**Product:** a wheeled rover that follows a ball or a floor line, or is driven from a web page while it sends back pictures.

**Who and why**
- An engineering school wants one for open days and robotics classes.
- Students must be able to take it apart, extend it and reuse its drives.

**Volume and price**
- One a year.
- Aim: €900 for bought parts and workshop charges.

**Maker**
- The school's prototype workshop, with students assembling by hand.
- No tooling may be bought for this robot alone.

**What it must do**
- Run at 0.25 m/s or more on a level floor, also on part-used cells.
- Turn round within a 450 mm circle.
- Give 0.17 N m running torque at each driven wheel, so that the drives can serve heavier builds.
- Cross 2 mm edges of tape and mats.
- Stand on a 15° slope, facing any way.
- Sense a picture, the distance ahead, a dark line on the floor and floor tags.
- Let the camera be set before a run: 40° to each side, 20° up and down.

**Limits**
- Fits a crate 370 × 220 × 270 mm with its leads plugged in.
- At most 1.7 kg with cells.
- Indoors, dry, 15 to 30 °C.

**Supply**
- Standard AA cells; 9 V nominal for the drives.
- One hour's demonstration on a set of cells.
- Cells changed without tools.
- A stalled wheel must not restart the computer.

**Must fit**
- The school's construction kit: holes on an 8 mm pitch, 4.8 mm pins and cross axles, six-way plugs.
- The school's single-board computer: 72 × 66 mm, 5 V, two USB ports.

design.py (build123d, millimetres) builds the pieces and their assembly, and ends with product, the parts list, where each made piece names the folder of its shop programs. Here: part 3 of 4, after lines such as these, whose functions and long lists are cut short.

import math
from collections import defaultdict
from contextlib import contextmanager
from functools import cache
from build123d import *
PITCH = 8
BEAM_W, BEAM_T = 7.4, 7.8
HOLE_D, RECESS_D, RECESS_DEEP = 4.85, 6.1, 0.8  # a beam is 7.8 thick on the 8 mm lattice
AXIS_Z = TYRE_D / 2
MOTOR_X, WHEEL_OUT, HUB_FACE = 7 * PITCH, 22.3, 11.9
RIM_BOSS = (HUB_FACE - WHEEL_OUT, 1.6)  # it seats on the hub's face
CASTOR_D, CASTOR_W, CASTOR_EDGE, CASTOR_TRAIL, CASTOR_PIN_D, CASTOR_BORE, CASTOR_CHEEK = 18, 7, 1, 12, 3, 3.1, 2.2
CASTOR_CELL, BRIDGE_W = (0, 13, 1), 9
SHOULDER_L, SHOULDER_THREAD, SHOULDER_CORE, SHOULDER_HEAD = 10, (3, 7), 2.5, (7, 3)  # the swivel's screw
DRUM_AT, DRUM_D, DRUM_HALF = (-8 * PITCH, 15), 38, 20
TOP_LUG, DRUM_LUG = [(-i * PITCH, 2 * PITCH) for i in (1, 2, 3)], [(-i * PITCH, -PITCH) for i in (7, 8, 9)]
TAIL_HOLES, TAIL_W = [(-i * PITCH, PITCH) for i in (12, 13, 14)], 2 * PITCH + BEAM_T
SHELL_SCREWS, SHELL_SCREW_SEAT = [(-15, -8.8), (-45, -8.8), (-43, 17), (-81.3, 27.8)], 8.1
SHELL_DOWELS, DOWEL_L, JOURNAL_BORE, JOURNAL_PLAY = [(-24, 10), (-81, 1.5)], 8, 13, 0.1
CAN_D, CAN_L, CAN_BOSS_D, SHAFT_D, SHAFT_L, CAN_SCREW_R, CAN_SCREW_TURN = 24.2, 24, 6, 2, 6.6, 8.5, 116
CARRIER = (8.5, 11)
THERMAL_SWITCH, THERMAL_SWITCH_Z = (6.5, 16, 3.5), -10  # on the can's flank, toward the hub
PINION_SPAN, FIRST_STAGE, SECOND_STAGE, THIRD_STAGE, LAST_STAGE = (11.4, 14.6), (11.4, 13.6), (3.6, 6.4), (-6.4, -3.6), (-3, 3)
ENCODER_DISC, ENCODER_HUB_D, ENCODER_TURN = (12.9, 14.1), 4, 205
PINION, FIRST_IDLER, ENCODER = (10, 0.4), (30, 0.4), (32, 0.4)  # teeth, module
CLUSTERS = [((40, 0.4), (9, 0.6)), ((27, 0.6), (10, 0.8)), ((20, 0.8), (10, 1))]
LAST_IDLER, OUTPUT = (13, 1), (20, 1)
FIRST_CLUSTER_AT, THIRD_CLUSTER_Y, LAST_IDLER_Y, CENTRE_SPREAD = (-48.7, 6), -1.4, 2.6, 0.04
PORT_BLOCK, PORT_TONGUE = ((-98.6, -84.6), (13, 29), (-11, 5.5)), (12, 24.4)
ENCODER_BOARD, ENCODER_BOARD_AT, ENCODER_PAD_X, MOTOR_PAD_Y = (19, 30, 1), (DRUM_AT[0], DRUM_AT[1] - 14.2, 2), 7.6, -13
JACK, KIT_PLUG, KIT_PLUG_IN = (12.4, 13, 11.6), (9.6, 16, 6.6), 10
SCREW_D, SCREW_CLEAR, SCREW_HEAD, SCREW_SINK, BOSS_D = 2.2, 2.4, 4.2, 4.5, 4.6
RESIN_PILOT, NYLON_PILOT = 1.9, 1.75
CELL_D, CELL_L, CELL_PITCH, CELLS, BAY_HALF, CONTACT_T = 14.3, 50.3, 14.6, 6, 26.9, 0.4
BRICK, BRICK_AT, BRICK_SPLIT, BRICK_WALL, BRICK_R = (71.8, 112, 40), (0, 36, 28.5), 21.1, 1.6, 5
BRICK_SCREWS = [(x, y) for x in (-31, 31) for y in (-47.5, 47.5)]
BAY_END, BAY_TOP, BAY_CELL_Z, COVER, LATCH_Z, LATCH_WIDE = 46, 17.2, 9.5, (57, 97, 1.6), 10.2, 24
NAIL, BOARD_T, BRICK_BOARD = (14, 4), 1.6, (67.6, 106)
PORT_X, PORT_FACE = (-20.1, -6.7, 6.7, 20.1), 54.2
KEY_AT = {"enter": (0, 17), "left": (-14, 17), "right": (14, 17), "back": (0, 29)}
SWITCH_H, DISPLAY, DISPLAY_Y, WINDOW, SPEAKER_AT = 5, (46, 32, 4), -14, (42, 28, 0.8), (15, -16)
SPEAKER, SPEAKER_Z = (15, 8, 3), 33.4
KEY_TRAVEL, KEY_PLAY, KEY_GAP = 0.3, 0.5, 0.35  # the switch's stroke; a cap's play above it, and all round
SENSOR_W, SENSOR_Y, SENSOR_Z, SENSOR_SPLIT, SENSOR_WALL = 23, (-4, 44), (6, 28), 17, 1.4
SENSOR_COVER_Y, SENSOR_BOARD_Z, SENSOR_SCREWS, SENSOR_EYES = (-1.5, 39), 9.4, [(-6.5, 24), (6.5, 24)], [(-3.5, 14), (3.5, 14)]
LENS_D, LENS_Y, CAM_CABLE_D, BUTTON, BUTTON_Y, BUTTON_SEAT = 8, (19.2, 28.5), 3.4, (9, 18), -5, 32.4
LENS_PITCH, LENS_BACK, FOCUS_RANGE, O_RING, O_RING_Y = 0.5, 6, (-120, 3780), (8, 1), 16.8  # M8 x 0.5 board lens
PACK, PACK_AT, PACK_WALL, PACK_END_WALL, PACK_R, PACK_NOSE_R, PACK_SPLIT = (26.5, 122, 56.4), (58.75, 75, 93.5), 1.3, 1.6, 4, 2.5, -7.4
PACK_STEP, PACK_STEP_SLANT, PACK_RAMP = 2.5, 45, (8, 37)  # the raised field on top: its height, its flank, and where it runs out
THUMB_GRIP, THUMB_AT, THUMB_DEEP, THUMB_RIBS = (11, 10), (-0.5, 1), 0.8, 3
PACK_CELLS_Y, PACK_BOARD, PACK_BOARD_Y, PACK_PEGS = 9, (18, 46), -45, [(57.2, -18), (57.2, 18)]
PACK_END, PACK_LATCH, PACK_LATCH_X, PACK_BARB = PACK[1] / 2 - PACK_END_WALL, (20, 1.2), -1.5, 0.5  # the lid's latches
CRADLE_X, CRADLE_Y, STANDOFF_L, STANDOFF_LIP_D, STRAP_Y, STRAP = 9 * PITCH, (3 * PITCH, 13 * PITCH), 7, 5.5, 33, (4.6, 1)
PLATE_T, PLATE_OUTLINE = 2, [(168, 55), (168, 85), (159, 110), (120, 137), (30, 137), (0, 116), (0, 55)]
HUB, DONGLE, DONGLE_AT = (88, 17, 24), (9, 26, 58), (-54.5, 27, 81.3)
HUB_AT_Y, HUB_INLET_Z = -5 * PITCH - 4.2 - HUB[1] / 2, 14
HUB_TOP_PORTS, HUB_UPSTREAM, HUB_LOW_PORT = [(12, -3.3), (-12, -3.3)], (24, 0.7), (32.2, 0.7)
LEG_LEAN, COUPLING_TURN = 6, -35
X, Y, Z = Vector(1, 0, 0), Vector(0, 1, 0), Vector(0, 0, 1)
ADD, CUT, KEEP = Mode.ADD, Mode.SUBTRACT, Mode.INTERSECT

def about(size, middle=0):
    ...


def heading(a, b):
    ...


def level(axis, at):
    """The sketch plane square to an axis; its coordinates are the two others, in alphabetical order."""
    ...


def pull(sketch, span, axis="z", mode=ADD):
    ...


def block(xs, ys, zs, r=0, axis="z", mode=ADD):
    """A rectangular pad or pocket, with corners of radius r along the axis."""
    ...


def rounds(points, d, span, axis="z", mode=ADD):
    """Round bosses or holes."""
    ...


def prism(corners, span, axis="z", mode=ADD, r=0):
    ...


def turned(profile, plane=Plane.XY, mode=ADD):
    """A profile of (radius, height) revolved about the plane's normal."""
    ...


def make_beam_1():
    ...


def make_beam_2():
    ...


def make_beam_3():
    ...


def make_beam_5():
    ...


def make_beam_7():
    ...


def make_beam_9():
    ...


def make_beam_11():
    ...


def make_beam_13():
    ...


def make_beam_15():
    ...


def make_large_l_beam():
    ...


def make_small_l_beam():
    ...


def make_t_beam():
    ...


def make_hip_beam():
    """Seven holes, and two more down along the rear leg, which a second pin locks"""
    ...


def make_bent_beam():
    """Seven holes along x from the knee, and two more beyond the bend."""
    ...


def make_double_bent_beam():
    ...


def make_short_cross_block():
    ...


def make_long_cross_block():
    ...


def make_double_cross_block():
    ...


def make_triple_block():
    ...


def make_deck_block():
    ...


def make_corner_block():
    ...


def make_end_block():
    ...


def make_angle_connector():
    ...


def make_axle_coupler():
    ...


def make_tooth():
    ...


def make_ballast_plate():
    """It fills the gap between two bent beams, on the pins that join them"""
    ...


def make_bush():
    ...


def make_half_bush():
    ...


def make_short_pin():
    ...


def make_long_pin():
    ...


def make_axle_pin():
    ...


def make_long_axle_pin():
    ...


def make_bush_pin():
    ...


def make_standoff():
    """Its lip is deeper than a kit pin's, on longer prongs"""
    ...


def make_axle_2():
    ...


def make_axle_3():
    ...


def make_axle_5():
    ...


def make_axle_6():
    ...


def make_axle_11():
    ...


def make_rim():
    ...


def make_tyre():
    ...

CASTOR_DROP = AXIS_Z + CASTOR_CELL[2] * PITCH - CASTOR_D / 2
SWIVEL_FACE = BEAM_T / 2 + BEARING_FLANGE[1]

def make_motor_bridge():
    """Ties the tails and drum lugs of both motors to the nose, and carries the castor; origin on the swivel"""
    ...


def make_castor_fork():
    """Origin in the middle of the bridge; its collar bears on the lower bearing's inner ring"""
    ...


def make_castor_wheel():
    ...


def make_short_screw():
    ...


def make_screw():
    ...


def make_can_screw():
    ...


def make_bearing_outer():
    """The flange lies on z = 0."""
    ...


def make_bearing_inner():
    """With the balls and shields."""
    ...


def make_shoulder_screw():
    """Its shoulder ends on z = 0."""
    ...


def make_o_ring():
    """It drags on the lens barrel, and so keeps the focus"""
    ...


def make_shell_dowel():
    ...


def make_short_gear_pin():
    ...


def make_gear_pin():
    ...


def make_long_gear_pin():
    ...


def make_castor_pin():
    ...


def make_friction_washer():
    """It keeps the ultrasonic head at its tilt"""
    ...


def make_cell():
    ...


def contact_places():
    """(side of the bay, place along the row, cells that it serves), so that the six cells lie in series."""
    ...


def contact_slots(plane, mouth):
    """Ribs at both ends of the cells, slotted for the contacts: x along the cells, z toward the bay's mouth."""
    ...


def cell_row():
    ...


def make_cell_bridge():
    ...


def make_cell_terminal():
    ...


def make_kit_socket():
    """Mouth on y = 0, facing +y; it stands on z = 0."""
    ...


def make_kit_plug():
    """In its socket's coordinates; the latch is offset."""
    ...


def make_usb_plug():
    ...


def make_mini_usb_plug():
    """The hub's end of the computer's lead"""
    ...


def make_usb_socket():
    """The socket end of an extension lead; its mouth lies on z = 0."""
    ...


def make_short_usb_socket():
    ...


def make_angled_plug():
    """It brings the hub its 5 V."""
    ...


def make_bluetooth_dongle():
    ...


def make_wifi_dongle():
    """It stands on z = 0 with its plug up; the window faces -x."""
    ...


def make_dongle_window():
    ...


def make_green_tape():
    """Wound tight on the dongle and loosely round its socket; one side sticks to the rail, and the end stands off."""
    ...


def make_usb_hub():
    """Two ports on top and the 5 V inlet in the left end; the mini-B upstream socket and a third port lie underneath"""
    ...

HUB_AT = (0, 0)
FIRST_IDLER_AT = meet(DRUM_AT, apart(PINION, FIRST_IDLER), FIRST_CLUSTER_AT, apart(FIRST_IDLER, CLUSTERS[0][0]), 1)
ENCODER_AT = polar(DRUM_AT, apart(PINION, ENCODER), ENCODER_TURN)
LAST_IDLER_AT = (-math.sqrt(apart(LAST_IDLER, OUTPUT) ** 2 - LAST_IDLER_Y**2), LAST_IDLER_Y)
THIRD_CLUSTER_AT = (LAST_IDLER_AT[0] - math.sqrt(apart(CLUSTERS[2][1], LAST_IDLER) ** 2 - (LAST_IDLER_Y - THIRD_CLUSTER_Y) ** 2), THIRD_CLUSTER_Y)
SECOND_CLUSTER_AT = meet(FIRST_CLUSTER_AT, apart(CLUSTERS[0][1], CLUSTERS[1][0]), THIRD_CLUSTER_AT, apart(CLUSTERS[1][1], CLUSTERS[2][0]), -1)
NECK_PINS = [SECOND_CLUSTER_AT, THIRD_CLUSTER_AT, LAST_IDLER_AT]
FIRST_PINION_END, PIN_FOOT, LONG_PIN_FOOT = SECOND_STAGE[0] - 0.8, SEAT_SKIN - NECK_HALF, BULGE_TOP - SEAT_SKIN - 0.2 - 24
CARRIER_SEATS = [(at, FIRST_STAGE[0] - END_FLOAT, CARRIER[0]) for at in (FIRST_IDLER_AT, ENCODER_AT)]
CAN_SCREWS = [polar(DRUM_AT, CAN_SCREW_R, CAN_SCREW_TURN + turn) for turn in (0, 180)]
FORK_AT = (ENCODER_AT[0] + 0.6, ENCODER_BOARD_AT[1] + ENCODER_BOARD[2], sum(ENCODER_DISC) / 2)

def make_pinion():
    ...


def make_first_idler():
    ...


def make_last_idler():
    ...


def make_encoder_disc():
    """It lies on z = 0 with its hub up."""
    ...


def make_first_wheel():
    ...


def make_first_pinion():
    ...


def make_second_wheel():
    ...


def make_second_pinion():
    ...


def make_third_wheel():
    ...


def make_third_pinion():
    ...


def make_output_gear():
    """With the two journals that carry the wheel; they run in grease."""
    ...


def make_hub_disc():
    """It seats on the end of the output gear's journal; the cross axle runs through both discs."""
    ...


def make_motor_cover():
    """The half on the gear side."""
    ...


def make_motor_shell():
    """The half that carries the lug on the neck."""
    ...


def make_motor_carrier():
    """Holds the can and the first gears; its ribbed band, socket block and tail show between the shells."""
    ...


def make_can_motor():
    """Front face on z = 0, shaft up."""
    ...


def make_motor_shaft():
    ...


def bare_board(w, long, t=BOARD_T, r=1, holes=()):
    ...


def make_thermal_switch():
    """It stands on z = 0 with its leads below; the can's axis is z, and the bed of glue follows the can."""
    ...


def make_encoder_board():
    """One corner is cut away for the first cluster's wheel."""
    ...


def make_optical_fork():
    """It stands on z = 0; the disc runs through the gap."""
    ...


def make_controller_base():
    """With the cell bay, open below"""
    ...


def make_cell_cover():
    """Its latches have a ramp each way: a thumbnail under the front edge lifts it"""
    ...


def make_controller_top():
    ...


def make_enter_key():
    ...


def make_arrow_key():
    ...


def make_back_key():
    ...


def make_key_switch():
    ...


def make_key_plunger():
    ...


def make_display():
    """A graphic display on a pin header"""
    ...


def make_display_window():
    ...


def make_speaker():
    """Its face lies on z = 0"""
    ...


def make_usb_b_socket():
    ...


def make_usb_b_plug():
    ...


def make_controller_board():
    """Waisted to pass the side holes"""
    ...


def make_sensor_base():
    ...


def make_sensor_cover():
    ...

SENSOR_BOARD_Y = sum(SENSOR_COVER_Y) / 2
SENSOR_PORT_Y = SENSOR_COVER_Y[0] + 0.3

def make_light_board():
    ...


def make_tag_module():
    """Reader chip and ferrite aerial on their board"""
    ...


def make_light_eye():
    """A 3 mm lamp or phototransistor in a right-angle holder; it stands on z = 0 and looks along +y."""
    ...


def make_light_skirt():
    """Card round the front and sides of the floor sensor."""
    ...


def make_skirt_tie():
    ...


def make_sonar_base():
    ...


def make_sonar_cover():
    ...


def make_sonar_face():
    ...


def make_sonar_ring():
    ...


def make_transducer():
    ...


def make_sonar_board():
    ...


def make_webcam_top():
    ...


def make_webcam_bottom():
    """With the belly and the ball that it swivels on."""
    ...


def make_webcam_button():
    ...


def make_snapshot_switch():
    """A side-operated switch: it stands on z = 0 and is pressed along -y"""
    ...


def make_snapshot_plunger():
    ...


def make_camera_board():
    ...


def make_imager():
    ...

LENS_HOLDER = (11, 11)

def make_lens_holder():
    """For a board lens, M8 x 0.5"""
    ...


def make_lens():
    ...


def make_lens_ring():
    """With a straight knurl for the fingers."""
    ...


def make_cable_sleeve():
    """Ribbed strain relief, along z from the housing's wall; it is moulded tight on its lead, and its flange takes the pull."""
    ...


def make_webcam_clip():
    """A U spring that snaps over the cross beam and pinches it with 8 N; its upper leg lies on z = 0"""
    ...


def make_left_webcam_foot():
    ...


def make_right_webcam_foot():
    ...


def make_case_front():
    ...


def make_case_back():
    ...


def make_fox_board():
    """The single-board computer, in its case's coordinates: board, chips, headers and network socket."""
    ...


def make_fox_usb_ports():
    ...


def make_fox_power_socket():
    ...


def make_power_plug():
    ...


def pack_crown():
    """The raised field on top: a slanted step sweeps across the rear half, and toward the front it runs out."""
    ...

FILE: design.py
def pack_half(xs):
    t, long, high = PACK
    with BuildPart() as part:
        block(about(t), about(long), about(high), r=PACK_R, axis="y")
        chamfer(part.edges().group_by(Axis.Y)[0], 0.8)
        fillet(part.edges().group_by(Axis.Y)[-1], PACK_NOSE_R)
        add(pack_crown())
        block((t / 2 - PITCH, t / 2), [y - PACK_AT[1] for y in CRADLE_Y], (high / 2 - PITCH, high / 2), r=0.8, axis="y")  # ledge for the cradle beam
        block(about(t - 2 * PACK_WALL), about(2 * PACK_END), about(2 * BAY_HALF), r=PACK_R - PACK_WALL, axis="y", mode=CUT)
        rounds(PACK_PEGS, BOSS_D + 1, about(t - 1), "x")
        for z in (-14, 14):  # saddles for the cells
            block(about(t - 1), about(CELLS * CELL_PITCH + 2, PACK_CELLS_Y), about(1.6, z))
        rounds([(0, PACK_CELLS_Y + y) for y in cell_row()], CELL_D + 0.6, about(40), mode=CUT)
        block((PACK_SPLIT, 0), about((CELLS - 1) * CELL_PITCH + CELL_D + 0.6, PACK_CELLS_Y), about(40), mode=CUT)
        contact_slots(Plane((0, PACK_CELLS_Y, 0), Z, -X), 5)
        block(xs, about(200), about(100), mode=KEEP)
    return part.part


# The step-down board, and in the rear end its switch and two leads
PACK_BOARD_X, PACK_BOARD_HOLES, PACK_SWITCH_AT, PACK_LEADS_AT = 6, [(0, -19.5), (0, 19.5)], (-1, 18), [(4, -15.6), (-1, -22.5)]
SWITCH_BODY = (8.4, 4.2, 4)
PACK_PADS_IN, PACK_PADS_OUT = [(6.5, 16), (-6.5, 16)], [(6.5, -13.5), (6.5, -16.5)]  # plus, minus


def make_battery_case():
    t, long, high = PACK
    posts = [(PACK_BOARD_Y + y, z) for y, z in PACK_BOARD_HOLES]
    with BuildPart() as part:
        add(pack_half((PACK_SPLIT, t)))
        rounds(posts, BOSS_D, (PACK_BOARD_X, t / 2 - 1), "x")
        rounds(posts, RESIN_PILOT, (PACK_BOARD_X, t / 2 - 0.8), "x", CUT)
        rounds(PACK_PEGS, 3, (PACK_SPLIT, PACK_SPLIT + 4), "x", CUT)
        block((PACK_LATCH_X, PACK_LATCH_X + 3), about(2 * (PACK_END + PACK_BARB + 0.2)), about(PACK_LATCH[0] + 1), mode=CUT)  # pockets for the lid's latches
        block(about(SWITCH_BODY[1] + 0.2, PACK_SWITCH_AT[0]), (-long / 2, 3 - long / 2), about(SWITCH_BODY[0] + 0.2, PACK_SWITCH_AT[1]), mode=CUT)
        rounds(PACK_LEADS_AT, CAM_CABLE_D + 2, (-long / 2, 3 - long / 2), "y", CUT)
        with BuildSketch(level("z", high / 2 + PACK_STEP)) as grip:  # ribbed oval for the thumb
            with Locations(THUMB_AT):
                Ellipse(THUMB_GRIP[0] / 2, THUMB_GRIP[1] / 2)
                with GridLocations(0, THUMB_GRIP[1] / (THUMB_RIBS + 1.5), 1, THUMB_RIBS):
                    SlotOverall(THUMB_GRIP[0] - 4, 1, mode=CUT)
        pull(grip, (0, -THUMB_DEEP), mode=CUT)
    return part.part


def make_battery_lid():
    """Two pegs place it, and a latch at each end holds it; a thumbnail in the notch lifts it off"""
    (wide, t), x, root = PACK_LATCH, PACK_LATCH_X, PACK_WALL - PACK[0] / 2
    arm = [(root, -0.3 - t), (root, -0.3), (x - 0.25, -0.3), (x + PACK_BARB + 0.05, PACK_BARB), (x + 1, PACK_BARB), (x + 2.6, -0.6), (x + 2.6, -0.3 - t)]
    with BuildPart() as part:
        add(pack_half((-PACK[0], PACK_SPLIT)))
        for y, z in PACK_PEGS:
            turned([(0, 0), (1.35, 0), (1.35, 2.6), (0.9, 3.2), (0, 3.2)], Plane((PACK_SPLIT, y, z), z_dir=X))
        for side in (-1, 1):
            prism([(u, side * (PACK_END + v)) for u, v in arm], about(wide))
        block((PACK_SPLIT - 1.5, PACK_SPLIT), (PACK_END, PACK[1]), about(NAIL[0]), mode=CUT)
    return part.part


def make_regulator_board():
    return bare_board(*PACK_BOARD, holes=PACK_BOARD_HOLES)


def make_power_switch():
    """A slide switch whose bezel lies on z = 0, with a sprung ear at each end."""
    long, w, deep = SWITCH_BODY
    with BuildPart() as part:
        block(about(long), about(w), (-deep, 0))
        block(about(long + 2), about(w + 2), (0, 0.5))
        block(about(2, 1.5), about(2), (0.5, 2))
        for side in (-1, 1):
            prism([(side * long / 2, -PACK_END_WALL - 0.05), (side * (long / 2 + 0.5), -PACK_END_WALL - 0.05), (side * long / 2, -deep)], about(2.4), "y")
            block(about(0.6, side * (long / 2 - 0.8)), about(w), (-deep + 0.6, 0), mode=CUT)
    return part.part


CRADLE_Z = PACK_AT[2] + PACK[2] / 2 + BEAM_W / 2
PLATE_X = CRADLE_X + PITCH / 2 + STANDOFF_L + RECESS_DEEP / 8
STANDOFFS = [(y * PITCH, z) for y in (5, 11) for z in (CRADLE_Z, AXIS_Z + 5 * PITCH)]


def make_side_plate():
    """A clear sheet."""
    with BuildPart() as part:
        prism(PLATE_OUTLINE, (0, PLATE_T), r=3)
        rounds(STANDOFFS, SCREW_CLEAR, (0, PLATE_T), mode=CUT)
    return part.part


def make_battery_strap():
    """A cable tie round shelf, battery case and cradle beam; undone, it lets the side plate pull off and the case slide out for new cells."""
    (x0, _), (z0, z1) = about(PACK[0], PACK_AT[0]), about(PACK[2], PACK_AT[2])
    shelf, (c0, c1), top = z0 - BEAM_W, about(BEAM_T, CRADLE_X), z1 + BEAM_W
    path = [(x0, z0), (MOTOR_X - BEAM_T / 2, shelf), (c1, shelf), (c1, top), (c0, top), (x0, z1 + PACK_STEP)]
    with BuildPart() as part:
        with BuildSketch(level("y", -STRAP[0] / 2)):
            Polygon(*path, align=None)
            offset(amount=STRAP[1])
            Polygon(*path, align=None, mode=CUT)
        extrude(amount=STRAP[0], dir=Y)
    return part.part


def make_clear_tape():
    """From the battery case's top to the side plate."""
    top = PACK_AT[2] + PACK[2] / 2
    with BuildPart() as part:
        block((PACK_AT[0] - 5, PLATE_X), about(19), (top, top + 0.2))
        block((PLATE_X - 0.2, PLATE_X), about(19), (top, top + 5))
    return part.part


# ---------------------------------------------------------------- the pieces and their colours
WHITE, LIGHT, DARK, BLACK = "#e6eaee plastic", "#a6adb4 plastic", "#55595f plastic", "#17171a plastic"
BLUE, ORANGE, TAN, RED, SOOT = "#1c7ad6 plastic", "#f2661c plastic", "#d8c08e plastic", "#c4202a plastic", "#2b2d31 plastic"
SMOKED = "#5f6d7d translucent plastic"
PIECES, MAKERS = {}, {}


def made(name, maker, material, finish, **more):
    MAKERS[name], PIECES[name] = maker, {"folder": maker.__name__.removeprefix("make_"), "material": material, "finish": finish, **more}


def bought(name, maker, what, **more):
    MAKERS[name], PIECES[name] = maker, {"bought": what, **more}


def unit(name, maker, what, material, finish, grams, **more):
    bought(name, maker, what, material=material, finish=finish, grams=grams, **more)


# Beams, cross blocks, pins, axles, bushes and wheels are the kit's standard ABS parts. For one robot the housings are printed
# in resin; the connectors that the kit lacks, and what springs or lies near a warm motor, in nylon, with reamed pin holes.
for _name, _maker, _finish in [
    ("Controller base", make_controller_base, DARK), ("Controller top", make_controller_top, "#cfd3d6 plastic"),
    ("Enter key", make_enter_key, ORANGE), ("Arrow key", make_arrow_key, LIGHT), ("Back key", make_back_key, DARK),
    ("Sensor base", make_sensor_base, DARK), ("Sensor cover", make_sensor_cover, WHITE),
    ("Sonar base", make_sonar_base, DARK), ("Sonar cover", make_sonar_cover, WHITE), ("Sonar face", make_sonar_face, "#7b8087 plastic"),
    ("Sonar ring", make_sonar_ring, ORANGE), ("Webcam top", make_webcam_top, SOOT), ("Webcam bottom", make_webcam_bottom, SOOT),
    ("Webcam button", make_webcam_button, "#b9bdc2 plastic"),
    ("Case front", make_case_front, SMOKED), ("Case back", make_case_back, SMOKED),
    ("Battery case", make_battery_case, SOOT),
]:
    made(_name, _maker, "resin", _finish)
for _name, _maker, _finish in [
    ("Hip beam", make_hip_beam, LIGHT), ("White triple block", make_triple_block, WHITE), ("Black triple block", make_triple_block, BLACK),
    ("Deck block", make_deck_block, LIGHT), ("Black corner block", make_corner_block, BLACK), ("Grey corner block", make_corner_block, LIGHT),
    ("End block", make_end_block, WHITE), ("Angle connector", make_angle_connector, LIGHT), ("Orange tooth", make_tooth, ORANGE),
    ("Standoff", make_standoff, LIGHT), ("Castor fork", make_castor_fork, LIGHT), ("Motor bridge", make_motor_bridge, LIGHT),
    ("Motor shell", make_motor_shell, WHITE), ("Motor cover", make_motor_cover, WHITE), ("Motor carrier", make_motor_carrier, "#7b8087 plastic"),
    ("Hub disc", make_hub_disc, ORANGE), ("Battery lid", make_battery_lid, SOOT),
    ("Cell cover", make_cell_cover, DARK), ("Left webcam foot", make_left_webcam_foot, SOOT), ("Right webcam foot", make_right_webcam_foot, SOOT),
]:
    made(_name, _maker, "PA12", _finish)
for _name, _maker, _finish in [
    ("First idler", make_first_idler, BLACK), ("Last idler", make_last_idler, WHITE), ("Castor wheel", make_castor_wheel, LIGHT),
    ("Output gear", make_output_gear, WHITE), ("Encoder disc", make_encoder_disc, BLACK),
    ("First cluster gear", make_first_wheel, WHITE), ("Second cluster gear", make_second_wheel, WHITE), ("Third cluster gear", make_third_wheel, WHITE),
]:
    made(_name, _maker, "acetal (POM)", _finish)
for _name, _maker in [
    ("Controller board", make_controller_board), ("Encoder board", make_encoder_board), ("Sonar board", make_sonar_board),
    ("Light board", make_light_board), ("Camera board", make_camera_board), ("Regulator board", make_regulator_board),
]:
    made(_name, _maker, "FR4", "#1d6b3a plastic")
for _name, _maker in [
    ("Pinion", make_pinion), ("First cluster pinion", make_first_pinion), ("Second cluster pinion", make_second_pinion), ("Third cluster pinion", make_third_pinion),
]:
    made(_name, _maker, "brass C360", "brass")
made("Ballast plate", make_ballast_plate, "brass C360", "brass")
made("Lens ring", make_lens_ring, "aluminium 6061-T6", "aluminium")
made("Side plate", make_side_plate, "acrylic", "clear")
made("Display window", make_display_window, "acrylic", "clear")
made("Webcam clip", make_webcam_clip, "spring steel", "steel", flexible=True)
made("Light skirt", make_light_skirt, "card", "white card")

for _maker, _what, _grams, _colours in [
    (make_beam_1, "beam 1, 18654", 0.2, {"Grey beam 1": LIGHT}),
    (make_beam_2, "beam 2, 43857", 0.5, {"Grey beam 2": LIGHT, "White beam 2": WHITE, "Dark beam 2": DARK, "Black beam 2": BLACK}),
    (make_beam_3, "beam 3, 32523", 0.7, {"Grey beam 3": LIGHT}),
    (make_beam_5, "beam 5, 32316", 1.2, {"Grey beam 5": LIGHT, "Dark beam 5": DARK}),
    (make_beam_7, "beam 7, 32524", 1.8, {"Grey beam 7": LIGHT, "White beam 7": WHITE}),
    (make_beam_9, "beam 9, 40490", 2.4, {"White beam 9": WHITE}),
    (make_beam_11, "beam 11, 32525", 2.8, {"Grey beam 11": LIGHT, "Dark beam 11": DARK, "White beam 11": WHITE}),
    (make_beam_13, "beam 13, 41239", 3.3, {"White beam 13": WHITE}),
    (make_beam_15, "beam 15, 32278", 4, {"White beam 15": WHITE}),
    (make_large_l_beam, "L beam 3 by 5, 32526", 1.8, {"Large L beam": DARK, "White L beam": WHITE}),
    (make_small_l_beam, "L beam 2 by 4, 32140", 1.4, {"Small L beam": DARK, "Grey L beam": LIGHT}),
    (make_t_beam, "T beam 3 by 3, 60484", 1.3, {"T beam": DARK}),
    (make_bent_beam, "bent beam 3 by 7, 32271", 2.6, {"Bent beam": WHITE}),
    (make_double_bent_beam, "double bent beam 3 by 7, 32009", 3.5, {"Dark double bent beam": DARK, "Grey double bent beam": LIGHT}),
    (make_short_cross_block, "cross block 6536", 0.4, {"Grey short block": LIGHT, "Black short block": BLACK}),
    (make_long_cross_block, "long cross block 42003", 0.65, {"Grey long block": LIGHT, "Black long block": BLACK}),
    (make_double_cross_block, "double cross block 32184", 0.7, {"Black double block": BLACK}),
    (make_axle_coupler, "straight axle connector 32034", 0.65, {"Axle coupler": BLACK}),
]:
    for _name, _finish in _colours.items():
        unit(_name, _maker, f"LEGO Technic {_what}", "ABS", _finish, _grams)

for _name, _maker, _what, _finish, _grams in [
    ("Black pin", make_short_pin, "friction pin 2780", BLACK, 0.16), ("Tan pin", make_short_pin, "pin 3673", TAN, 0.16),
    ("Long pin", make_long_pin, "long friction pin 6558", BLUE, 0.25), ("Black long pin", make_long_pin, "long friction pin 6558, black", BLACK, 0.25),
    ("Axle pin", make_axle_pin, "friction axle pin 43093", BLUE, 0.22), ("Tan axle pin", make_axle_pin, "axle pin 3749", TAN, 0.22),
    ("Grey axle pin", make_axle_pin, "axle pin 3749, grey", LIGHT, 0.22), ("Tan axle 5", make_axle_5, "axle 32073, tan", TAN, 0.7),
    ("Long axle pin", make_long_axle_pin, "axle pin 18651, 3 long", DARK, 0.37), ("Bush pin", make_bush_pin, "long pin with stop bush 32054", WHITE, 0.34),
    ("Axle 2", make_axle_2, "axle 32062", RED, 0.25), ("Axle 3", make_axle_3, "axle 4519", LIGHT, 0.42), ("Axle 5", make_axle_5, "axle 32073", LIGHT, 0.7),
    ("Axle 6", make_axle_6, "axle 3706", LIGHT, 0.85), ("Axle 11", make_axle_11, "axle 23948", LIGHT, 1.5),
    ("Bush", make_bush, "bush 3713", LIGHT, 0.14), ("Half bush", make_half_bush, "half bush 32123", LIGHT, 0.08),
]:
    unit(_name, _maker, f"LEGO Technic {_what}", "ABS", _finish, _grams)
WHEEL = "LEGO Technic wheel: rim 30.4 x 20 with tyre 43.2 x 22"
unit("Rim", make_rim, WHEEL, "ABS", LIGHT, 4)
unit("Tyre", make_tyre, WHEEL, "rubber", "black rubber", 12)

CAN = "small brushed DC motor 24 x 24, 9 V, 8200 rpm, 13 mN m and 2 A stalled"
KEY_SWITCH, SIDE_SWITCH = "tactile switch 6 x 6 x 5, surface mount", "side-operated tactile switch, surface mount"
SWIVEL_BEARING = "flanged ball bearing F684ZZ, 4 x 9 x 4"
COMPUTER = "FOX Board G20 single-board computer, 5 V 1 W"
bought("Short screw", make_short_screw, "TAPPING 2.2x6.5")
bought("Screw", make_screw, "TAPPING 2.2x13")
bought("Can screw", make_can_screw, "ISO7045 M2x5")  # put in with thread lock
bought("Shoulder screw", make_shoulder_screw, "shoulder screw 4 x 10, M3", material="steel", finish="steel", grams=2,
       threads=[{"male": True, "d": SHOULDER_THREAD[0], "pitch": 0.5, "from": [0, 0, -1.5], "to": [0, 0, -SHOULDER_THREAD[1]]}])
bought("O-ring", make_o_ring, "ORING 8x1", material="rubber NBR", finish="black rubber")
bought("Dowel", make_shell_dowel, "ISO2338 2x8")
bought("Short gear pin", make_short_gear_pin, "ISO2338 2x10")
bought("Gear pin", make_gear_pin, "ISO2338 2x18")
bought("Long gear pin", make_long_gear_pin, "ISO2338 2x24")
bought("Castor pin", make_castor_pin, "ISO2338 3x12")
bought("Cell", make_cell, "CELL AA", grams=23)  # alkaline
unit("Bearing outer ring", make_bearing_outer, SWIVEL_BEARING, "steel", "steel", 0.6)
unit("Bearing inner ring", make_bearing_inner, SWIVEL_BEARING, "steel", "steel", 0.5)
unit("Can motor", make_can_motor, CAN, "steel", "zinc steel", 38, threads=[{"male": False, "d": 2, "pitch": 0.4, "from": [x, 0, 0], "to": [x, 0, -4]} for x in (-CAN_SCREW_R, CAN_SCREW_R)])
unit("Motor shaft", make_motor_shaft, CAN, "steel", "steel", 0.3)
unit("Thermal switch", make_thermal_switch, "bimetal thermal switch 16 x 6.5 x 3.5, normally closed, 2 A", "PBT", BLACK, 1)
unit("Optical fork", make_optical_fork, "two-channel photointerrupter, 1.8 mm gap", "PC", BLACK, 0.2)
unit("Cell bridge", make_cell_bridge, "double AA spring contact, push-in", "spring steel", "nickel", 0.8, flexible=True)
unit("Cell terminal", make_cell_terminal, "single AA spring contact, push-in, with solder tag", "spring steel", "nickel", 0.4, flexible=True)
unit("Kit socket", make_kit_socket, "6P6C modular socket, offset latch, 1.5 A", "PBT", "#3a3c40 plastic", 1.8)
unit("Wired socket", make_kit_socket, "6P6C modular socket with six flying leads, offset latch, 1.5 A", "PBT", "#3a3c40 plastic", 2)
unit("Kit plug", make_kit_plug, "6P6C modular plug, offset latch, 1.5 A", "PC", "#9da3a8 plastic", 1)
unit("Key switch", make_key_switch, KEY_SWITCH, "PA6", BLACK, 0.25)
unit("Key plunger", make_key_plunger, KEY_SWITCH, "PA6", BLACK, 0.05)
unit("Display", make_display, "graphic LCD module 100 x 64, 3.3 V", "glass", "#8d9a86 plastic", 12)
unit("Speaker", make_speaker, "micro speaker 15 x 8 x 3, 32 ohm, 0.25 W", "steel", BLACK, 1)
unit("USB B socket", make_usb_b_socket, "USB-B board socket", "steel", "nickel", 3)
unit("USB B plug", make_usb_b_plug, "USB-B plug, moulded on its lead", "PVC", WHITE, 4)
unit("Tag module", make_tag_module, "125 kHz tag reader module, I2C, 5 V", "FR4", "#1d6b3a plastic", 5)
unit("Floor lamp", make_light_eye, "3 mm red LED in a right-angle holder", "PA6", RED, 0.2)
unit("Phototransistor", make_light_eye, "3 mm phototransistor in a right-angle holder", "PA6", BLACK, 0.2)
unit("Skirt tie", make_skirt_tie, "cable tie 2.5 x 100", "PA6", WHITE, 0.3, flexible=True)
unit("Friction washer", make_friction_washer, "rubber washer 5 x 7.4 x 1.5", "rubber NBR", "black rubber", 0.04)
unit("Transducer", make_transducer, "40 kHz ultrasonic transducer 16 x 10", "aluminium", "#303236 paint", 2.2)
unit("Imager", make_imager, "VGA CMOS image sensor, 8-bit parallel port, 3.3 V", "glass", BLACK, 0.1)
unit("Lens holder", make_lens_holder, "board lens holder M8 x 0.5", "PC", BLACK, 0.5,
     threads=[{"male": False, "d": LENS_D, "pitch": LENS_PITCH, "from": [0, 0, LENS_HOLDER[1]], "to": [0, 0, 2.4]}])
unit("Lens", make_lens, "board camera lens M8 x 0.5, f 4.8", "PC", BLACK, 1.5,
     threads=[{"male": True, "d": LENS_D, "pitch": LENS_PITCH, "from": [0, 0, 0], "to": [0, 0, 6.5]}])
unit("Snapshot switch", make_snapshot_switch, SIDE_SWITCH, "PA6", BLACK, 0.1)
unit("Snapshot plunger", make_snapshot_plunger, SIDE_SWITCH, "PA6", WHITE, 0.01)
unit("Cable sleeve", make_cable_sleeve, "strain relief sleeve, moulded on its 3.4 mm lead", "TPE", BLACK, 0.3)
unit("Computer board", make_fox_board, COMPUTER, "FR4", "#1f4a35 plastic", 36)
unit("Computer USB ports", make_fox_usb_ports, COMPUTER, "steel", "nickel", 5)
unit("Computer power socket", make_fox_power_socket, COMPUTER, "PA6", WHITE, 0.4)
unit("Power plug", make_power_plug, "two-way keyed crimp plug, 2.5 pitch, 3 A", "PA6", WHITE, 0.3)
unit("Power switch", make_power_switch, "snap-in slide switch, 12 V 2 A", "PA6", BLACK, 0.6)
unit("USB hub", make_usb_hub, "three-way powered USB hub in its case, 5 V", "ABS", SOOT, 36)
unit("USB plug", make_usb_plug, "USB-A plug, moulded on its lead, 2 A", "PVC", SOOT, 6)
unit("Mini USB plug", make_mini_usb_plug, "USB mini-B plug, moulded on its lead", "PVC", SOOT, 4)
unit("White USB plug", make_usb_plug, "USB-A plug, moulded on its white lead, 2 A", "PVC", WHITE, 6)
unit("Clear USB plug", make_usb_plug, "USB-A plug, clear grip, on a red and black pair, 2 A", "PVC", "#b9b4ba plastic", 6)
unit("USB socket", make_usb_socket, "USB-A socket, moulded on its lead, 2 A", "PVC", SOOT, 8)
unit("Short USB socket", make_short_usb_socket, "USB-A socket, flat grip, on a short lead, 2 A", "PVC", SOOT, 5)
unit("Angled plug", make_angled_plug, "DC barrel plug 5.5 / 2.1, angled, moulded on its lead, 2 A", "PVC", WHITE, 7)
unit("Bluetooth dongle", make_bluetooth_dongle, "USB Bluetooth dongle", "ABS", "#27357a plastic", 7)
unit("Wifi dongle", make_wifi_dongle, "USB Wi-Fi dongle", "aluminium", "aluminium", 16)
unit("Dongle window", make_dongle_window, "USB Wi-Fi dongle", "PC", SOOT, 0.1)
unit("Green tape", make_green_tape, "PVC insulating tape, wound", "PVC", "#16956b plastic", 2, flexible=True)
unit("Battery strap", make_battery_strap, "releasable cable tie 4.6 x 200", "PA6", BLACK, 1.2, flexible=True)
unit("Clear tape", make_clear_tape, "clear cellulose adhesive tape, 19 wide", "acetate", "clear", 0.1, flexible=True)


@cache
def shape_of(maker):
    return maker()


# ---------------------------------------------------------------- putting it together, in order
PLACES, BODIES, JOINS, JOINTS, STOPS, COUPLES = defaultdict(list), defaultdict(list), [], [], [], []
WHERE, STEPS, FRAMES = {}, [[]], [Location()]
SIDES = ("left", -1), ("right", 1)


def cell(x, y, z):
    """A point of the lattice, in modules from the middle of the wheel axis."""
    return Vector(x * PITCH, y * PITCH, AXIS_Z + z * PITCH)


def frame(origin, x=X, z=Z):
    return Location(Plane(origin, x_dir=x, z_dir=z))


def spot(point, place=None):
    return [round(v, 3) for v in ((place or FRAMES[-1]) * Pos(Vector(point))).position]


def way(direction, place=None):
    return [round(b - a, 4) for a, b in zip(spot((0, 0, 0), place), spot(direction, place))]


def put(piece, place=Location(), come=None, travel=20, body=None, also=False, **how):
    """Adds a copy, and the step that brings it in from the direction come; also: in the step before."""
    PLACES[piece].append(FRAMES[-1] * place)
    name = f"{piece}-{len(PLACES[piece])}"
    WHERE[name] = PLACES[piece][-1]
    if body:
        BODIES[body].append(name)
    if also:
        STEPS[-1][-1]["put"].append(name)
    else:
        STEPS[-1].append({"put": [name], **({"from": way(come), "travel": travel} if come is not None else {}), **how})
    return name


def several(piece, places, come, travel=20, body=None):
    return [put(piece, place, come, travel, body, also=i > 0) for i, place in enumerate(places)]


@contextmanager
def aside(name, place=Location(), come=None, travel=30, **how):
    """A group that is built on the bench, in its own coordinates, and then brought in."""
    step = {"put": ["@" + name], **({"from": way(come), "travel": travel} if come is not None else {}), **how}
    STEPS.append([])
    FRAMES.append(FRAMES[-1] * place)
    yield
    FRAMES.pop()
    steps = STEPS.pop()
    STEPS[-1] += [{"group": name, "steps": steps}, step]


def join(a, b, how):
    JOINS.append([a, b, how])


def member(piece, at, along, toward, come, travel=20, **how):
    """A beam or block at a cell; along is its x, toward its y."""
    return put(piece, frame(cell(*at), along, along.cross(toward)), come, travel, **how)


def pins(piece, cells, toward, come=None, twist=None, body=None, travel=26):
    """Pins or axles that start in these cells and run on toward the next ones; lying pins have their slots upright."""
    across = twist or (Z if abs(toward.Z) < 0.5 else Y)
    return several(piece, [frame(cell(*c) + toward * PITCH / 2, across, toward) for c in cells], toward if come is None else come, travel, body)


def screws(piece, points, come, body=None):
    return several(piece, [Location(Plane(p, z_dir=come)) for p in points], come, 30, body)


def load_cells(place, holder):
    """Six cells in series: x along them, y along the row, z out of the bay."""
    out = Vector(way(Z, place))
    for i, (side, y, cells) in enumerate(contact_places()):
        join(put("Cell bridge" if cells == 2 else "Cell terminal", place * frame((side * BAY_HALF, y, 0), Z, -side * X), out, also=i > 0), holder, "press")
    for i, y in enumerate(cell_row()):
        put("Cell", place * frame(((-1) ** (i + 1) * CELL_L / 2, y, 0), Y, (-1) ** i * X), out, 25)


def plug_in(socket):
    """A kit plug in its socket."""
    place = FRAMES[-1].inverse() * WHERE[socket]
    name = put("Kit plug", place, Vector(way(Y, place)), 14, next((b for b in BODIES if socket in BODIES[b]), None))
    join(name, socket, "snap")
    return name


def button(body, on, at, up, down):
    """A cap on a sprung switch; up and down are the copies that stop it."""
    JOINTS.append({"name": body, "type": "slide", "on": on, "moves": body, "at": spot(at), "axis": [0, 0, -1], "range": [-KEY_PLAY, KEY_TRAVEL], "holds_by": list(down)})
    STOPS.extend({"joint": body, "at": end, "between": list(pair)} for end, pair in ((-KEY_PLAY, up), (KEY_TRAVEL, down)))


def build_controller():
    deck = BRICK_SPLIT + BOARD_T
    with aside("controller", Pos(*BRICK_AT)):
        base = put("Controller base")
        with aside("controller board", come=Z):
            board = put("Controller board", Pos(0, 0, BRICK_SPLIT))
            front = several("Kit socket", [Pos(x, PORT_FACE, deck) for x in PORT_X], Z)
            rear = several("Kit socket", [Pos(x, -PORT_FACE, deck) * Rot(0, 0, 180) for x in PORT_X[:3]], Z)
            usb = put("USB B socket", Pos(PORT_X[3], -PORT_FACE, deck) * Rot(0, 0, 180), Z)
            switches, plungers = [], []
            for name, at in KEY_AT.items():
                switches.append(put("Key switch", Pos(*at, deck), Z))
                plungers.append(put("Key plunger", Pos(*at, deck), body=f"{name} key", also=True))
            display = put("Display", Pos(0, DISPLAY_Y, deck), Z)
            for name in [*front, *rear, usb, *switches, display]:
                join(name, board, "solder")
        with aside("controller lid", come=Z):
            top = put("Controller top")
            join(put("Display window", Pos(0, DISPLAY_Y, BRICK[2] - WINDOW[2]), Z), top, "glue")
            join(put("Speaker", frame((BRICK[0] / 2 - BRICK_WALL, SPEAKER_AT[1], SPEAKER_Z), Y, -X), -X), top, "glue")
            for (name, at), switch, plunger in zip(KEY_AT.items(), switches, plungers):
                place = Pos(0, 2 * at[1], 0) * Rot(0, 0, 180) if name == "left" else Location()
                cap = put({"enter": "Enter key", "back": "Back key"}.get(name, "Arrow key"), place, -Z, 30, f"{name} key")
                button(f"{name} key", "frame", (*at, deck), (cap, top), (plunger, switch))
        screws("Screw", [(x, y, BRICK_SPLIT - 5) for x, y in BRICK_SCREWS], -Z)
        load_cells(frame((0, 0, BAY_CELL_Z), X, -Z), base)
        join(put("Cell cover", come=-Z), base, "snap")
    return front, rear, usb


def meshed(turn, at, gear, other_at, other):
    """The turn at which the other gear's gap meets this gear's tooth."""
    line = heading(at, other_at)
    return line + 180 + (180 + (line - turn) * gear[0]) / other[0]


def build_motor(side, s):
    wheel, place = f"{side} wheel", frame((s * MOTOR_X, 0, AXIS_Z), -Y, -X)
    train = [  # piece, centre, its gear toward the hub, its gear toward the motor
        ("Output gear", HUB_AT, None, OUTPUT), ("Last idler", LAST_IDLER_AT, LAST_IDLER, LAST_IDLER),
        ("Third cluster gear", THIRD_CLUSTER_AT, *CLUSTERS[2][::-1]), ("Second cluster gear", SECOND_CLUSTER_AT, *CLUSTERS[1][::-1]),
        ("First cluster gear", FIRST_CLUSTER_AT, *CLUSTERS[0][::-1]), ("First idler", FIRST_IDLER_AT, FIRST_IDLER, FIRST_IDLER),
        ("Pinion", DRUM_AT, PINION, PINION), ("Encoder disc", ENCODER_AT, ENCODER, None),
    ]
    lying = {  # where the gears that are drawn from z = 0 lie
        "First cluster gear": Pos(0, 0, FIRST_STAGE[0]), "Second cluster gear": Pos(0, 0, SECOND_STAGE[0]),
        "Third cluster gear": Pos(0, 0, THIRD_STAGE[1]) * Rot(180, 0, 0), "Encoder disc": Pos(0, 0, ENCODER_DISC[1]) * Rot(180, 0, 0),
    }
    turns, bodies, copy, pinions = {"Output gear": 0}, {"Output gear": wheel}, {}, {}
    for (a, a_at, _, a_gear), (b, b_at, b_gear, _) in zip(train, train[1:]):
        turns[b], bodies[b] = meshed(turns[a], a_at, a_gear, b_at, b_gear), f"{side} {'rotor' if b == 'Pinion' else b.lower()}"

    def gear(piece):
        at = Pos(*next(t[1] for t in train if t[0] == piece)) * Rot(0, 0, turns[piece]) * lying.get(piece, Location())
        if "cluster" in piece:
            with aside(f"{side} {piece.lower()} on its pinion", at, Z):
                pinions[piece] = put(piece.replace("gear", "pinion"), body=bodies[piece])
                copy[piece] = put(piece, come=Z, body=bodies[piece])
            join(copy[piece], pinions[piece], "press")
        else:
            copy[piece] = put(piece, at, Z, 30, bodies[piece])
        return copy[piece]

    pins("Black pin", [(5 * s, -x / PITCH, y / PITCH) for x, y in TAIL_HOLES[::2] + DRUM_LUG[::2]], s * X)
    with aside(f"{side} motor", place, s * X):
        shell = put("Motor shell")
        pressed = several("Gear pin", [Pos(*p, PIN_FOOT) for p in NECK_PINS], Z) + several("Dowel", [Pos(*p, -DOWEL_L / 2) for p in SHELL_DOWELS], Z)
        for name in (*pressed, put("Long gear pin", Pos(*FIRST_CLUSTER_AT, LONG_PIN_FOOT), Z)):
            join(name, shell, "press")
        for piece in ("Output gear", "Third cluster gear", "Last idler", "Second cluster gear"):
            gear(piece)
        discs = [put("Hub disc", Rot(180, 0, 0), -Z, body=wheel)]
        with aside(f"{side} carrier", come=Z, travel=40):
            carrier = put("Motor carrier")
            face = Pos(*DRUM_AT, CARRIER[0]) * Rot(0, 0, CAN_SCREW_TURN)
            can, shaft = put("Can motor", face, -Z, 30), put("Motor shaft", face, body=bodies["Pinion"], also=True)
            screws("Can screw", [(*p, CARRIER[1]) for p in CAN_SCREWS], Z)
            join(gear("Pinion"), shaft, "press")
            for name in several("Short gear pin", [Pos(*at, floor) for at, _, floor in CARRIER_SEATS], Z):
                join(name, carrier, "press")
            gear("First idler")
            gear("Encoder disc")
            with aside(f"{side} encoder", come=-Y):
                board = put("Encoder board", frame(ENCODER_BOARD_AT, -X, Y))
                join(put("Optical fork", frame(FORK_AT, -X, Y), Y), board, "solder")
            join(board, carrier, "glue")
            jack = put("Wired socket", frame((PORT_BLOCK[0][0], sum(PORT_BLOCK[1]) / 2, sum(PORT_BLOCK[2]) / 2 - JACK[2] / 2), Y, Z), -X)
            join(jack, carrier, "glue")
            join(put("Thermal switch", Pos(*DRUM_AT, THERMAL_SWITCH_Z), X), can, "glue")
        gear("First cluster gear")
        put("Motor cover", come=Z, travel=30)
        screws("Screw", [(*p, SHELL_SCREW_SEAT) for p in SHELL_SCREWS], Z)
        discs.append(put("Hub disc", come=Z, body=wheel))
    for disc in discs:
        join(disc, copy["Output gear"], "press")
    for piece, at, *_ in train:
        JOINTS.append({"name": bodies[piece], "type": "hinge", "on": "frame", "moves": bodies[piece], "at": spot((*at, 0), place), "axis": [-1, 0, 0]})
    for (a, _, _, a_gear), (b, _, b_gear, _) in zip(train, train[1:]):
        COUPLES.append({"follows": bodies[b], "drive": bodies[a], "ratio": -a_gear[0] / b_gear[0], "between": [pinions.get(b, copy[b]), copy[a]]})
    hub = frame((s * (MOTOR_X + WHEEL_OUT), 0, AXIS_Z), Y, s * X)
    shaft_axle = put("Axle 6", frame(cell(s * 5.5, 0, 0), Y, s * X), s * X, 53, wheel)
    # This bush, against the inner hub disc, keeps axle and discs in the motor
    keeper = put("Bush", frame((s * (MOTOR_X - HUB_FACE - BEAM_T / 2), 0, AXIS_Z), Y, s * X), -s * X, body=wheel)
    rim = put("Rim", hub, s * X, 30, wheel)
    put("Tyre", hub, body=wheel, also=True)
    for name in [*discs, keeper, rim, put("Half bush", hub * Pos(0, 0, RIM_BOSS[1] + BEAM_T / 4), s * X, body=wheel)]:
        join(shaft_axle, name, "press")
    # The bridge limits the current to 1.2 A: 7.8 mN m x 48 x 0.8
    return jack, {"joint": wheel, "by": [can, shaft], "rated": 0.17, "peak": 0.3, "speed": 1020, "brake": False}


def build_sensor(board_piece):
    put("Sensor base")
    with aside(board_piece.lower() + " with socket", come=Z):
        board = put(board_piece, Pos(0, SENSOR_BOARD_Y, SENSOR_BOARD_Z))
        jack = put("Kit socket", Pos(0, SENSOR_PORT_Y, SENSOR_BOARD_Z + 1) * Rot(0, 0, 180), Z)
        join(jack, board, "solder")
        for piece, (x, _) in zip(("Floor lamp", "Phototransistor"), SENSOR_EYES) if board_piece == "Light board" else ():
            join(put(piece, Pos(x, SENSOR_COVER_Y[1] - 0.3, SENSOR_BOARD_Z + 1), Z), board, "solder")
    cover = put("Sensor cover", come=Z)
    screws("Screw", [(x, y, SENSOR_Z[0] + 2) for x, y in SENSOR_SCREWS], -Z)
    return jack, cover


def build_chassis_side(s):
    """The members on the controller's flank, the link to the nose, and the motor's mount."""
    out = s * X
    pins("Black pin", [(4 * s, y, z) for y, z in [(9, 5), (3, 4), (5, 4), (0, 5), (1, 5)]], out)
    pins("Axle pin", [(4 * s, 7, 5)], out)
    pins("Long pin", [(4 * s, 3, 3), (4 * s, 2, 2)], out)
    member("Dark double bent beam", (5 * s, 13, 5), -Y, -Z, out)
    member("Large L beam", (5 * s, 6, 4), -Y, Z, out)
    member("Small L beam", (5 * s, 3, 2), -Y, Z, out)
    member("Small L beam", (5 * s, 1, 5), Z, -Y, out)
    pins("Long pin", [(5 * s, 3, 2), (5 * s, 1, 2)], out)
    member("Grey beam 3", (6 * s, 1, 2), Y, Z, out)
    pins("Long pin", [(5 * s, 15, 3), (5 * s, 15, 2)], -out)
    member("Grey L beam", (4 * s, 15, 4), -Z, Y, -out)
    pins("Axle 2", [(4 * s, 15, 1)], out)
    member("Grey corner block", (3 * s, 15, 2), -Y, Z, -out)
    pins("Black pin", [(4 * s, 16, 4)], out)
    pins("Black pin", [(3 * s, 13, 2)], -Z)


def build_castor():
    """It carries the nose, and swivels in two ball bearings"""
    at, body = cell(*CASTOR_CELL), "castor swivel"
    hub = at + Vector(0, -CASTOR_TRAIL, -CASTOR_DROP)
    with aside("bridge", come=-Z):
        bridge = put("Motor bridge", Pos(at))
        for out in (Z, -Z):
            place = frame(at + out * SWIVEL_FACE, X, -out)
            join(put("Bearing outer ring", place, out), bridge, "press")
            put("Bearing inner ring", place, body=body, also=True)
        with aside("castor", come=-Z):
            fork = put("Castor fork", Pos(at), body=body)
            put("Castor wheel", frame(hub, Y, X), -Y, body="castor wheel")
            join(put("Castor pin", frame(hub - 6 * X, Y, X), X, body=body), fork, "glue")
        put("Shoulder screw", Pos(at - Z * SWIVEL_FACE), Z, 25, body)
    JOINTS.append({"name": body, "type": "hinge", "on": "frame", "moves": body, "at": spot(at), "axis": [0, 0, 1]})
    JOINTS.append({"name": "castor wheel", "type": "hinge", "on": body, "moves": "castor wheel", "at": spot(hub), "axis": [1, 0, 0]})


def build_nose():
    """The floor sensor hangs on two cross axles between the grey double bent beams."""
    member("T beam", (-5, 18, 4), -Y, Z, -X)
    pins("Axle pin", [(-5, 17, 4)], X)
    with aside("nose", path=[[PITCH + 1, 0, 0], [0, 90, 0]]):
        with aside("floor sensor", frame(cell(0, 18, 4), X, Y)):
            jack, cover = build_sensor("Light board")
            skirt = put("Light skirt", come=Z, travel=30)
            join(put("Skirt tie", in_place="tied"), skirt, "tie")
            join(skirt, cover, "glue")
        pins("Black pin", [(0, 18, 4)], X)
        pins("Long pin", [(1, 18, 2)], -X, come=X)
        member("Small L beam", (-1, 17, 2), Z, Y, -X)
        member("Large L beam", (1, 18, 6), -Z, -Y, X)
        _, lower = pins("Axle 11", [(-5, 17, 6), (-5, 17, 5)], X, travel=70)
        for s in (-1, 1):
            member("Orange tooth", (2 * s, 17, 6), Y, Z, s * X, 40)
            member("Grey double bent beam", (4 * s, 15, 8), -Y, -Z, s * X)
            member("Orange tooth", (5 * s, 17, 6), Y, Z, s * X)
            join(member("Bush", (5 * s, 17, 5), Y, Z, s * X), lower, "press")
    pins("Axle pin", [(5, 17, 4)], -X, come=X)
    member("T beam", (5, 18, 4), -Y, Z, X)
    return jack


def build_cage_side(s):
    out = s * X
    pins("Black pin", [(4 * s, 10, 8), (4 * s, 12, 8)], -out)
    for y in (10, 12):
        member("Grey beam 2", (3 * s, y, 7), Z, Y, -out)
    pins("Long pin", [(3 * s, 10, 7), (3 * s, 12, 7)], out)
    member("Grey beam 3", (4 * s, 10, 7), Y, Z, out)
    member("White beam 11", (5 * s, 2, 7), Y, Z, out)
    pins("Axle pin", [(4 * s, 11, 8)], out)
    member("White triple block", (5 * s, 11, 8), Y, X, out)
    pins("Long pin", [(5 * s, 12, 8)], Z)
    pins("Axle pin", [(5 * s, 10, 8)], Z)
    member("Black long block", (5 * s, 14, 9), -Y, X, Z)
    member("Black short block", (5 * s, 10, 9), Y, X, Z)
    # front post
    pins("Long pin", [(5 * s, 18, 3), (5 * s, 18, 5)], out)
    member("White beam 13", (6 * s, 18, 3), Z, Y, out)
    pins("Black pin", [(6 * s, 18, 11)], -out)
    pins("Long pin", [(6 * s, 18, 12)], -out)
    pins("Long pin", [(5 * s, 18, 13), (5 * s, 18, 14)], out, come=-out)
    member("Grey beam 1", (5 * s, 18, 12), Y, Z, -out)
    member("Black corner block", (5 * s, 18, 14), -Y, -Z, -out)
    pins("Long pin", [(5 * s, 16, 13)], Z, come=-Z)
    pins("Black pin", [(6 * s, 18, 8), (6 * s, 18, 9)], out)


def build_side_rails(s):
    """Two rails run back from the front post."""
    inward = -s * X
    member("Grey beam 7", (5 * s, 12, 11), Y, Z, inward)
    member("White beam 7", (4 * s, 12, 12), Y, Z, inward)
    pins("Black pin", [(4 * s, 13, 8), (4 * s, 13, 12)], inward)
    pins("Long pin", [(5 * s, 13, 11)], inward)
    member("Dark beam 5", (3 * s, 13, 8), Z, Y, inward)


def build_rear_side(s):
    out, lean = s * X, math.radians(LEG_LEAN)
    up, ahead = Vector(0, math.sin(lean), math.cos(lean)), Vector(0, math.cos(lean), -math.sin(lean))
    pins("Black pin", [(5 * s, 1, 6), (5 * s, 1, 7)], out)
    member("Large L beam", (6 * s, 1, 6), -Y, Z, out)
    pins("Black pin", [(6 * s, -3, 6)], out)
    pins("Long pin", [(6 * s, -2, 6)], out)
    deck = [member("Hip beam", (7 * s, -8, 6), Y, Z, out)]
    pins("Black pin", [(7 * s, -6, 6), (7 * s, -7, 6)], -out)
    member("Deck block", (6 * s, -5, 6), -Y, X, -out)
    pins("Axle pin", [(6 * s, -5, 7), (6 * s, -8, 7)], -Z, come=Z)
    pins("Long pin", [(7 * s, -4, 6)], out)
    deck.append(member("Grey beam 3", (8 * s, -2, 6), -Y, Z, out))
    pins("Black pin", [(8 * s, -3, 6)], out)
    hip = cell(8 * s, -8, 6)
    knee = hip - up * 6 * PITCH
    pins("Axle pin", [(7 * s, -8, 6)], out, twist=up)
    put("Black pin", frame(hip - up * 2 * PITCH - out * PITCH / 2, Z, out), out)
    put("Bent beam", frame(knee, up, up.cross(ahead)), out)
    deck.append(member("Grey beam 7", (9 * s, -2, 6), -Y, Z, out))
    pins("Axle pin", [(9 * s, -8, 6)], out, twist=up)
    several("Long pin", [frame(knee + up * k * PITCH + out * PITCH / 2, Z, out) for k in (2, 3)], out)
    put("Ballast plate", frame(knee + up * 2.5 * PITCH + out * PITCH, up, up.cross(ahead)), out)
    put("Bent beam", frame(knee + out * 2 * PITCH, up, up.cross(ahead)), out)
    return deck


def build_prongs():
    """Two prongs hang from the rear cross beam, one each side of the tail; the left one carries the tag reader."""
    pins("Axle pin", [(-1, -8, 7), (1, -8, 7)], -Z)
    for s in (-1, 1):
        member("Deck block", (s, -5, 6), -Y, X, -Z)
    pins("Axle 3", [(-1, -5, 6), (1, -5, 6)], Z)
    member("White L beam", (0, -7, 8), -Y, -Z, Z, 30)  # the tail, under the cable coils
    pins("Long pin", [(2, -7, 6)], -X, come=X, travel=17)
    pins("Black pin", [(1, -6, 6)], X, travel=17)
    pins("Black pin", [(-1, -6, 6), (-1, -7, 6)], -X, travel=17)
    for s in (-1, 1):
        member("White L beam", (2 * s, -8, 6), -Z, Y, s * X, 12)
    pins("Black pin", [(-2, -8, 5), (-2, -8, 6)], -X, travel=12)
    with aside("tag reader on its hanger", path=[[-PITCH - 0.5, 0, 0], [0, 0, -60]]):
        with aside("tag reader", frame(cell(-4, -9, 4), -X, -Z)):
            jack, _ = build_sensor("Tag module")
        pins("Black pin", [(-4, -7, 4), (-4, -9, 4)], X)
        member("T beam", (-3, -8, 4), Z, Y, X)
    return jack


def build_hub():
    """It lies on two shelves, between the uprights and two tan axles."""
    pins("Black pin", [(-5, -5, 7), (5, -5, 7)], Z)
    shelves = [member("Grey L beam", (5 * s, -5, 8), -Y, s * X, Z) for s in (-1, 1)]
    pins("Tan axle 5", [(-5, -8, 7), (5, -8, 7)], Z)
    with aside("hub", Pos(0, HUB_AT_Y, cell(0, 0, 8).Z + BEAM_T / 2), Z, 60):
        hub = put("USB hub")
        for piece, port in (("Mini USB plug", HUB_UPSTREAM), ("USB plug", HUB_LOW_PORT)):
            join(put(piece, frame((*port, 0), Y, Z), -Z), hub, "press")
        join(put("Angled plug", frame((-HUB[0] / 2, 0, HUB_INLET_Z), Y, X), -X), hub, "press")
    for shelf in shelves:
        join(hub, shelf, "rests")


def build_rear_frame():
    """Two uprights with a light panel at the top of each, and the beams that cover the hub between its plugs."""
    pins("Black pin", [(-2, -5, 7), (2, -5, 7)], Z)
    with aside("rear frame", come=Z, travel=40):
        member("Grey beam 7", (-3, -5, 13), X, Y, None)
        pins("Black pin", [(x, -5, 13) for x in (-3, 0, 3)], -Z)
        for x in (-3, 0, 3):
            member("Grey beam 3", (x, -5, 12), -Y, X, -Z)
        pins("Black pin", [(-3, -7, 12), (0, -6, 12), (3, -7, 12)], Z)
        member("Grey beam 5", (-2, -6, 13), X, Y, Z)
        for side, s in SIDES:
            out = s * X
            pins("Black pin", [(s, -5, 13), (2 * s, -5, 13)], Z)
            with aside(f"{side} panel", come=Z):
                member("Angle connector", (3 * s, -5, 14), -out, Z, None)
                pins("Black pin", [(3 * s, -5, 15)], out)
                pins("Long pin", [(4 * s, -5, 16)], -out, come=out)
                member("White beam 2", (2 * s, -5, 15), Z, Y, -out)
                pins("Black pin", [(2 * s, -5, 15)], -out)
                member("Grey beam 2", (s, -5, 15), Z, Y, -out)
            member("White beam 9", (4 * s, -5, 8), Z, Y, out)
            pins("Black pin", [(4 * s, -5, 9), (4 * s, -5, 10)], -out)
            member("Angle connector", (3 * s, -5, 8), -out, Z, None, path=[[-s * (PITCH + 0.1), 0, 0], [0, -20, 0]])


def build_hub_stay(side, s):
    """A black block with two upright axle pins and a short beam on each; the rear beam keeps the hub's end down."""
    short = "Black beam 2" if s > 0 else "Dark beam 2"
    with aside(f"{side} hub stay", come=Z):
        member("Black double block", (5 * s, -6, 13), Y, X, None)
        pins("Grey axle pin", [(5 * s, -5, 12)], Z, come=-Z)
        pins("Axle pin", [(5 * s, -7, 12)], Z, come=-Z)
        member(short, (5 * s, -5, 12), s * X, Y, -Z)
        member(short, (5 * s, -7, 12), Y, X, -Z)
        pins("Long axle pin", [(5 * s, -6, 13)], -s * X)
        member("Grey short block", (3 * s, -6, 13), -Y, Z, -s * X)


def build_rear():
    for y in (-5, -8):
        member("White beam 13", (-6, y, 7), X, Y, Z)
    jack = build_prongs()
    build_hub()
    build_rear_frame()
    for side, s in SIDES:
        build_hub_stay(side, s)
    return jack


def build_left_pocket():
    """The middle post, and the pocket that the Wi-Fi dongle stands in."""
    pins("Black pin", [(-5, 6, 7)], -X)
    member("White beam 13", (-6, 6, 4), Z, Y, -X)
    pins("Bush pin", [(-7, 6, 5), (-7, 6, 6)], X, come=-X)
    pins("Long pin", [(-6, 6, z) for z in (8, 11, 13)], -X)
    member("Grey beam 7", (-7, 6, 7), Z, Y, -X)
    pins("Tan pin", [(-7, 6, 7), (-7, 6, 9)], -X)
    member("Large L beam", (-8, 6, 13), -Y, -Z, -X)
    with aside("dongle ledge", come=-X):
        member("Large L beam", (-8, 6, 7), -Y, Z, None)
        pins("Black pin", [(-8, 2, 7), (-8, 4, 7)], X)
        ledge = member("Grey beam 3", (-7, 2, 7), Y, Z, X)
    return ledge
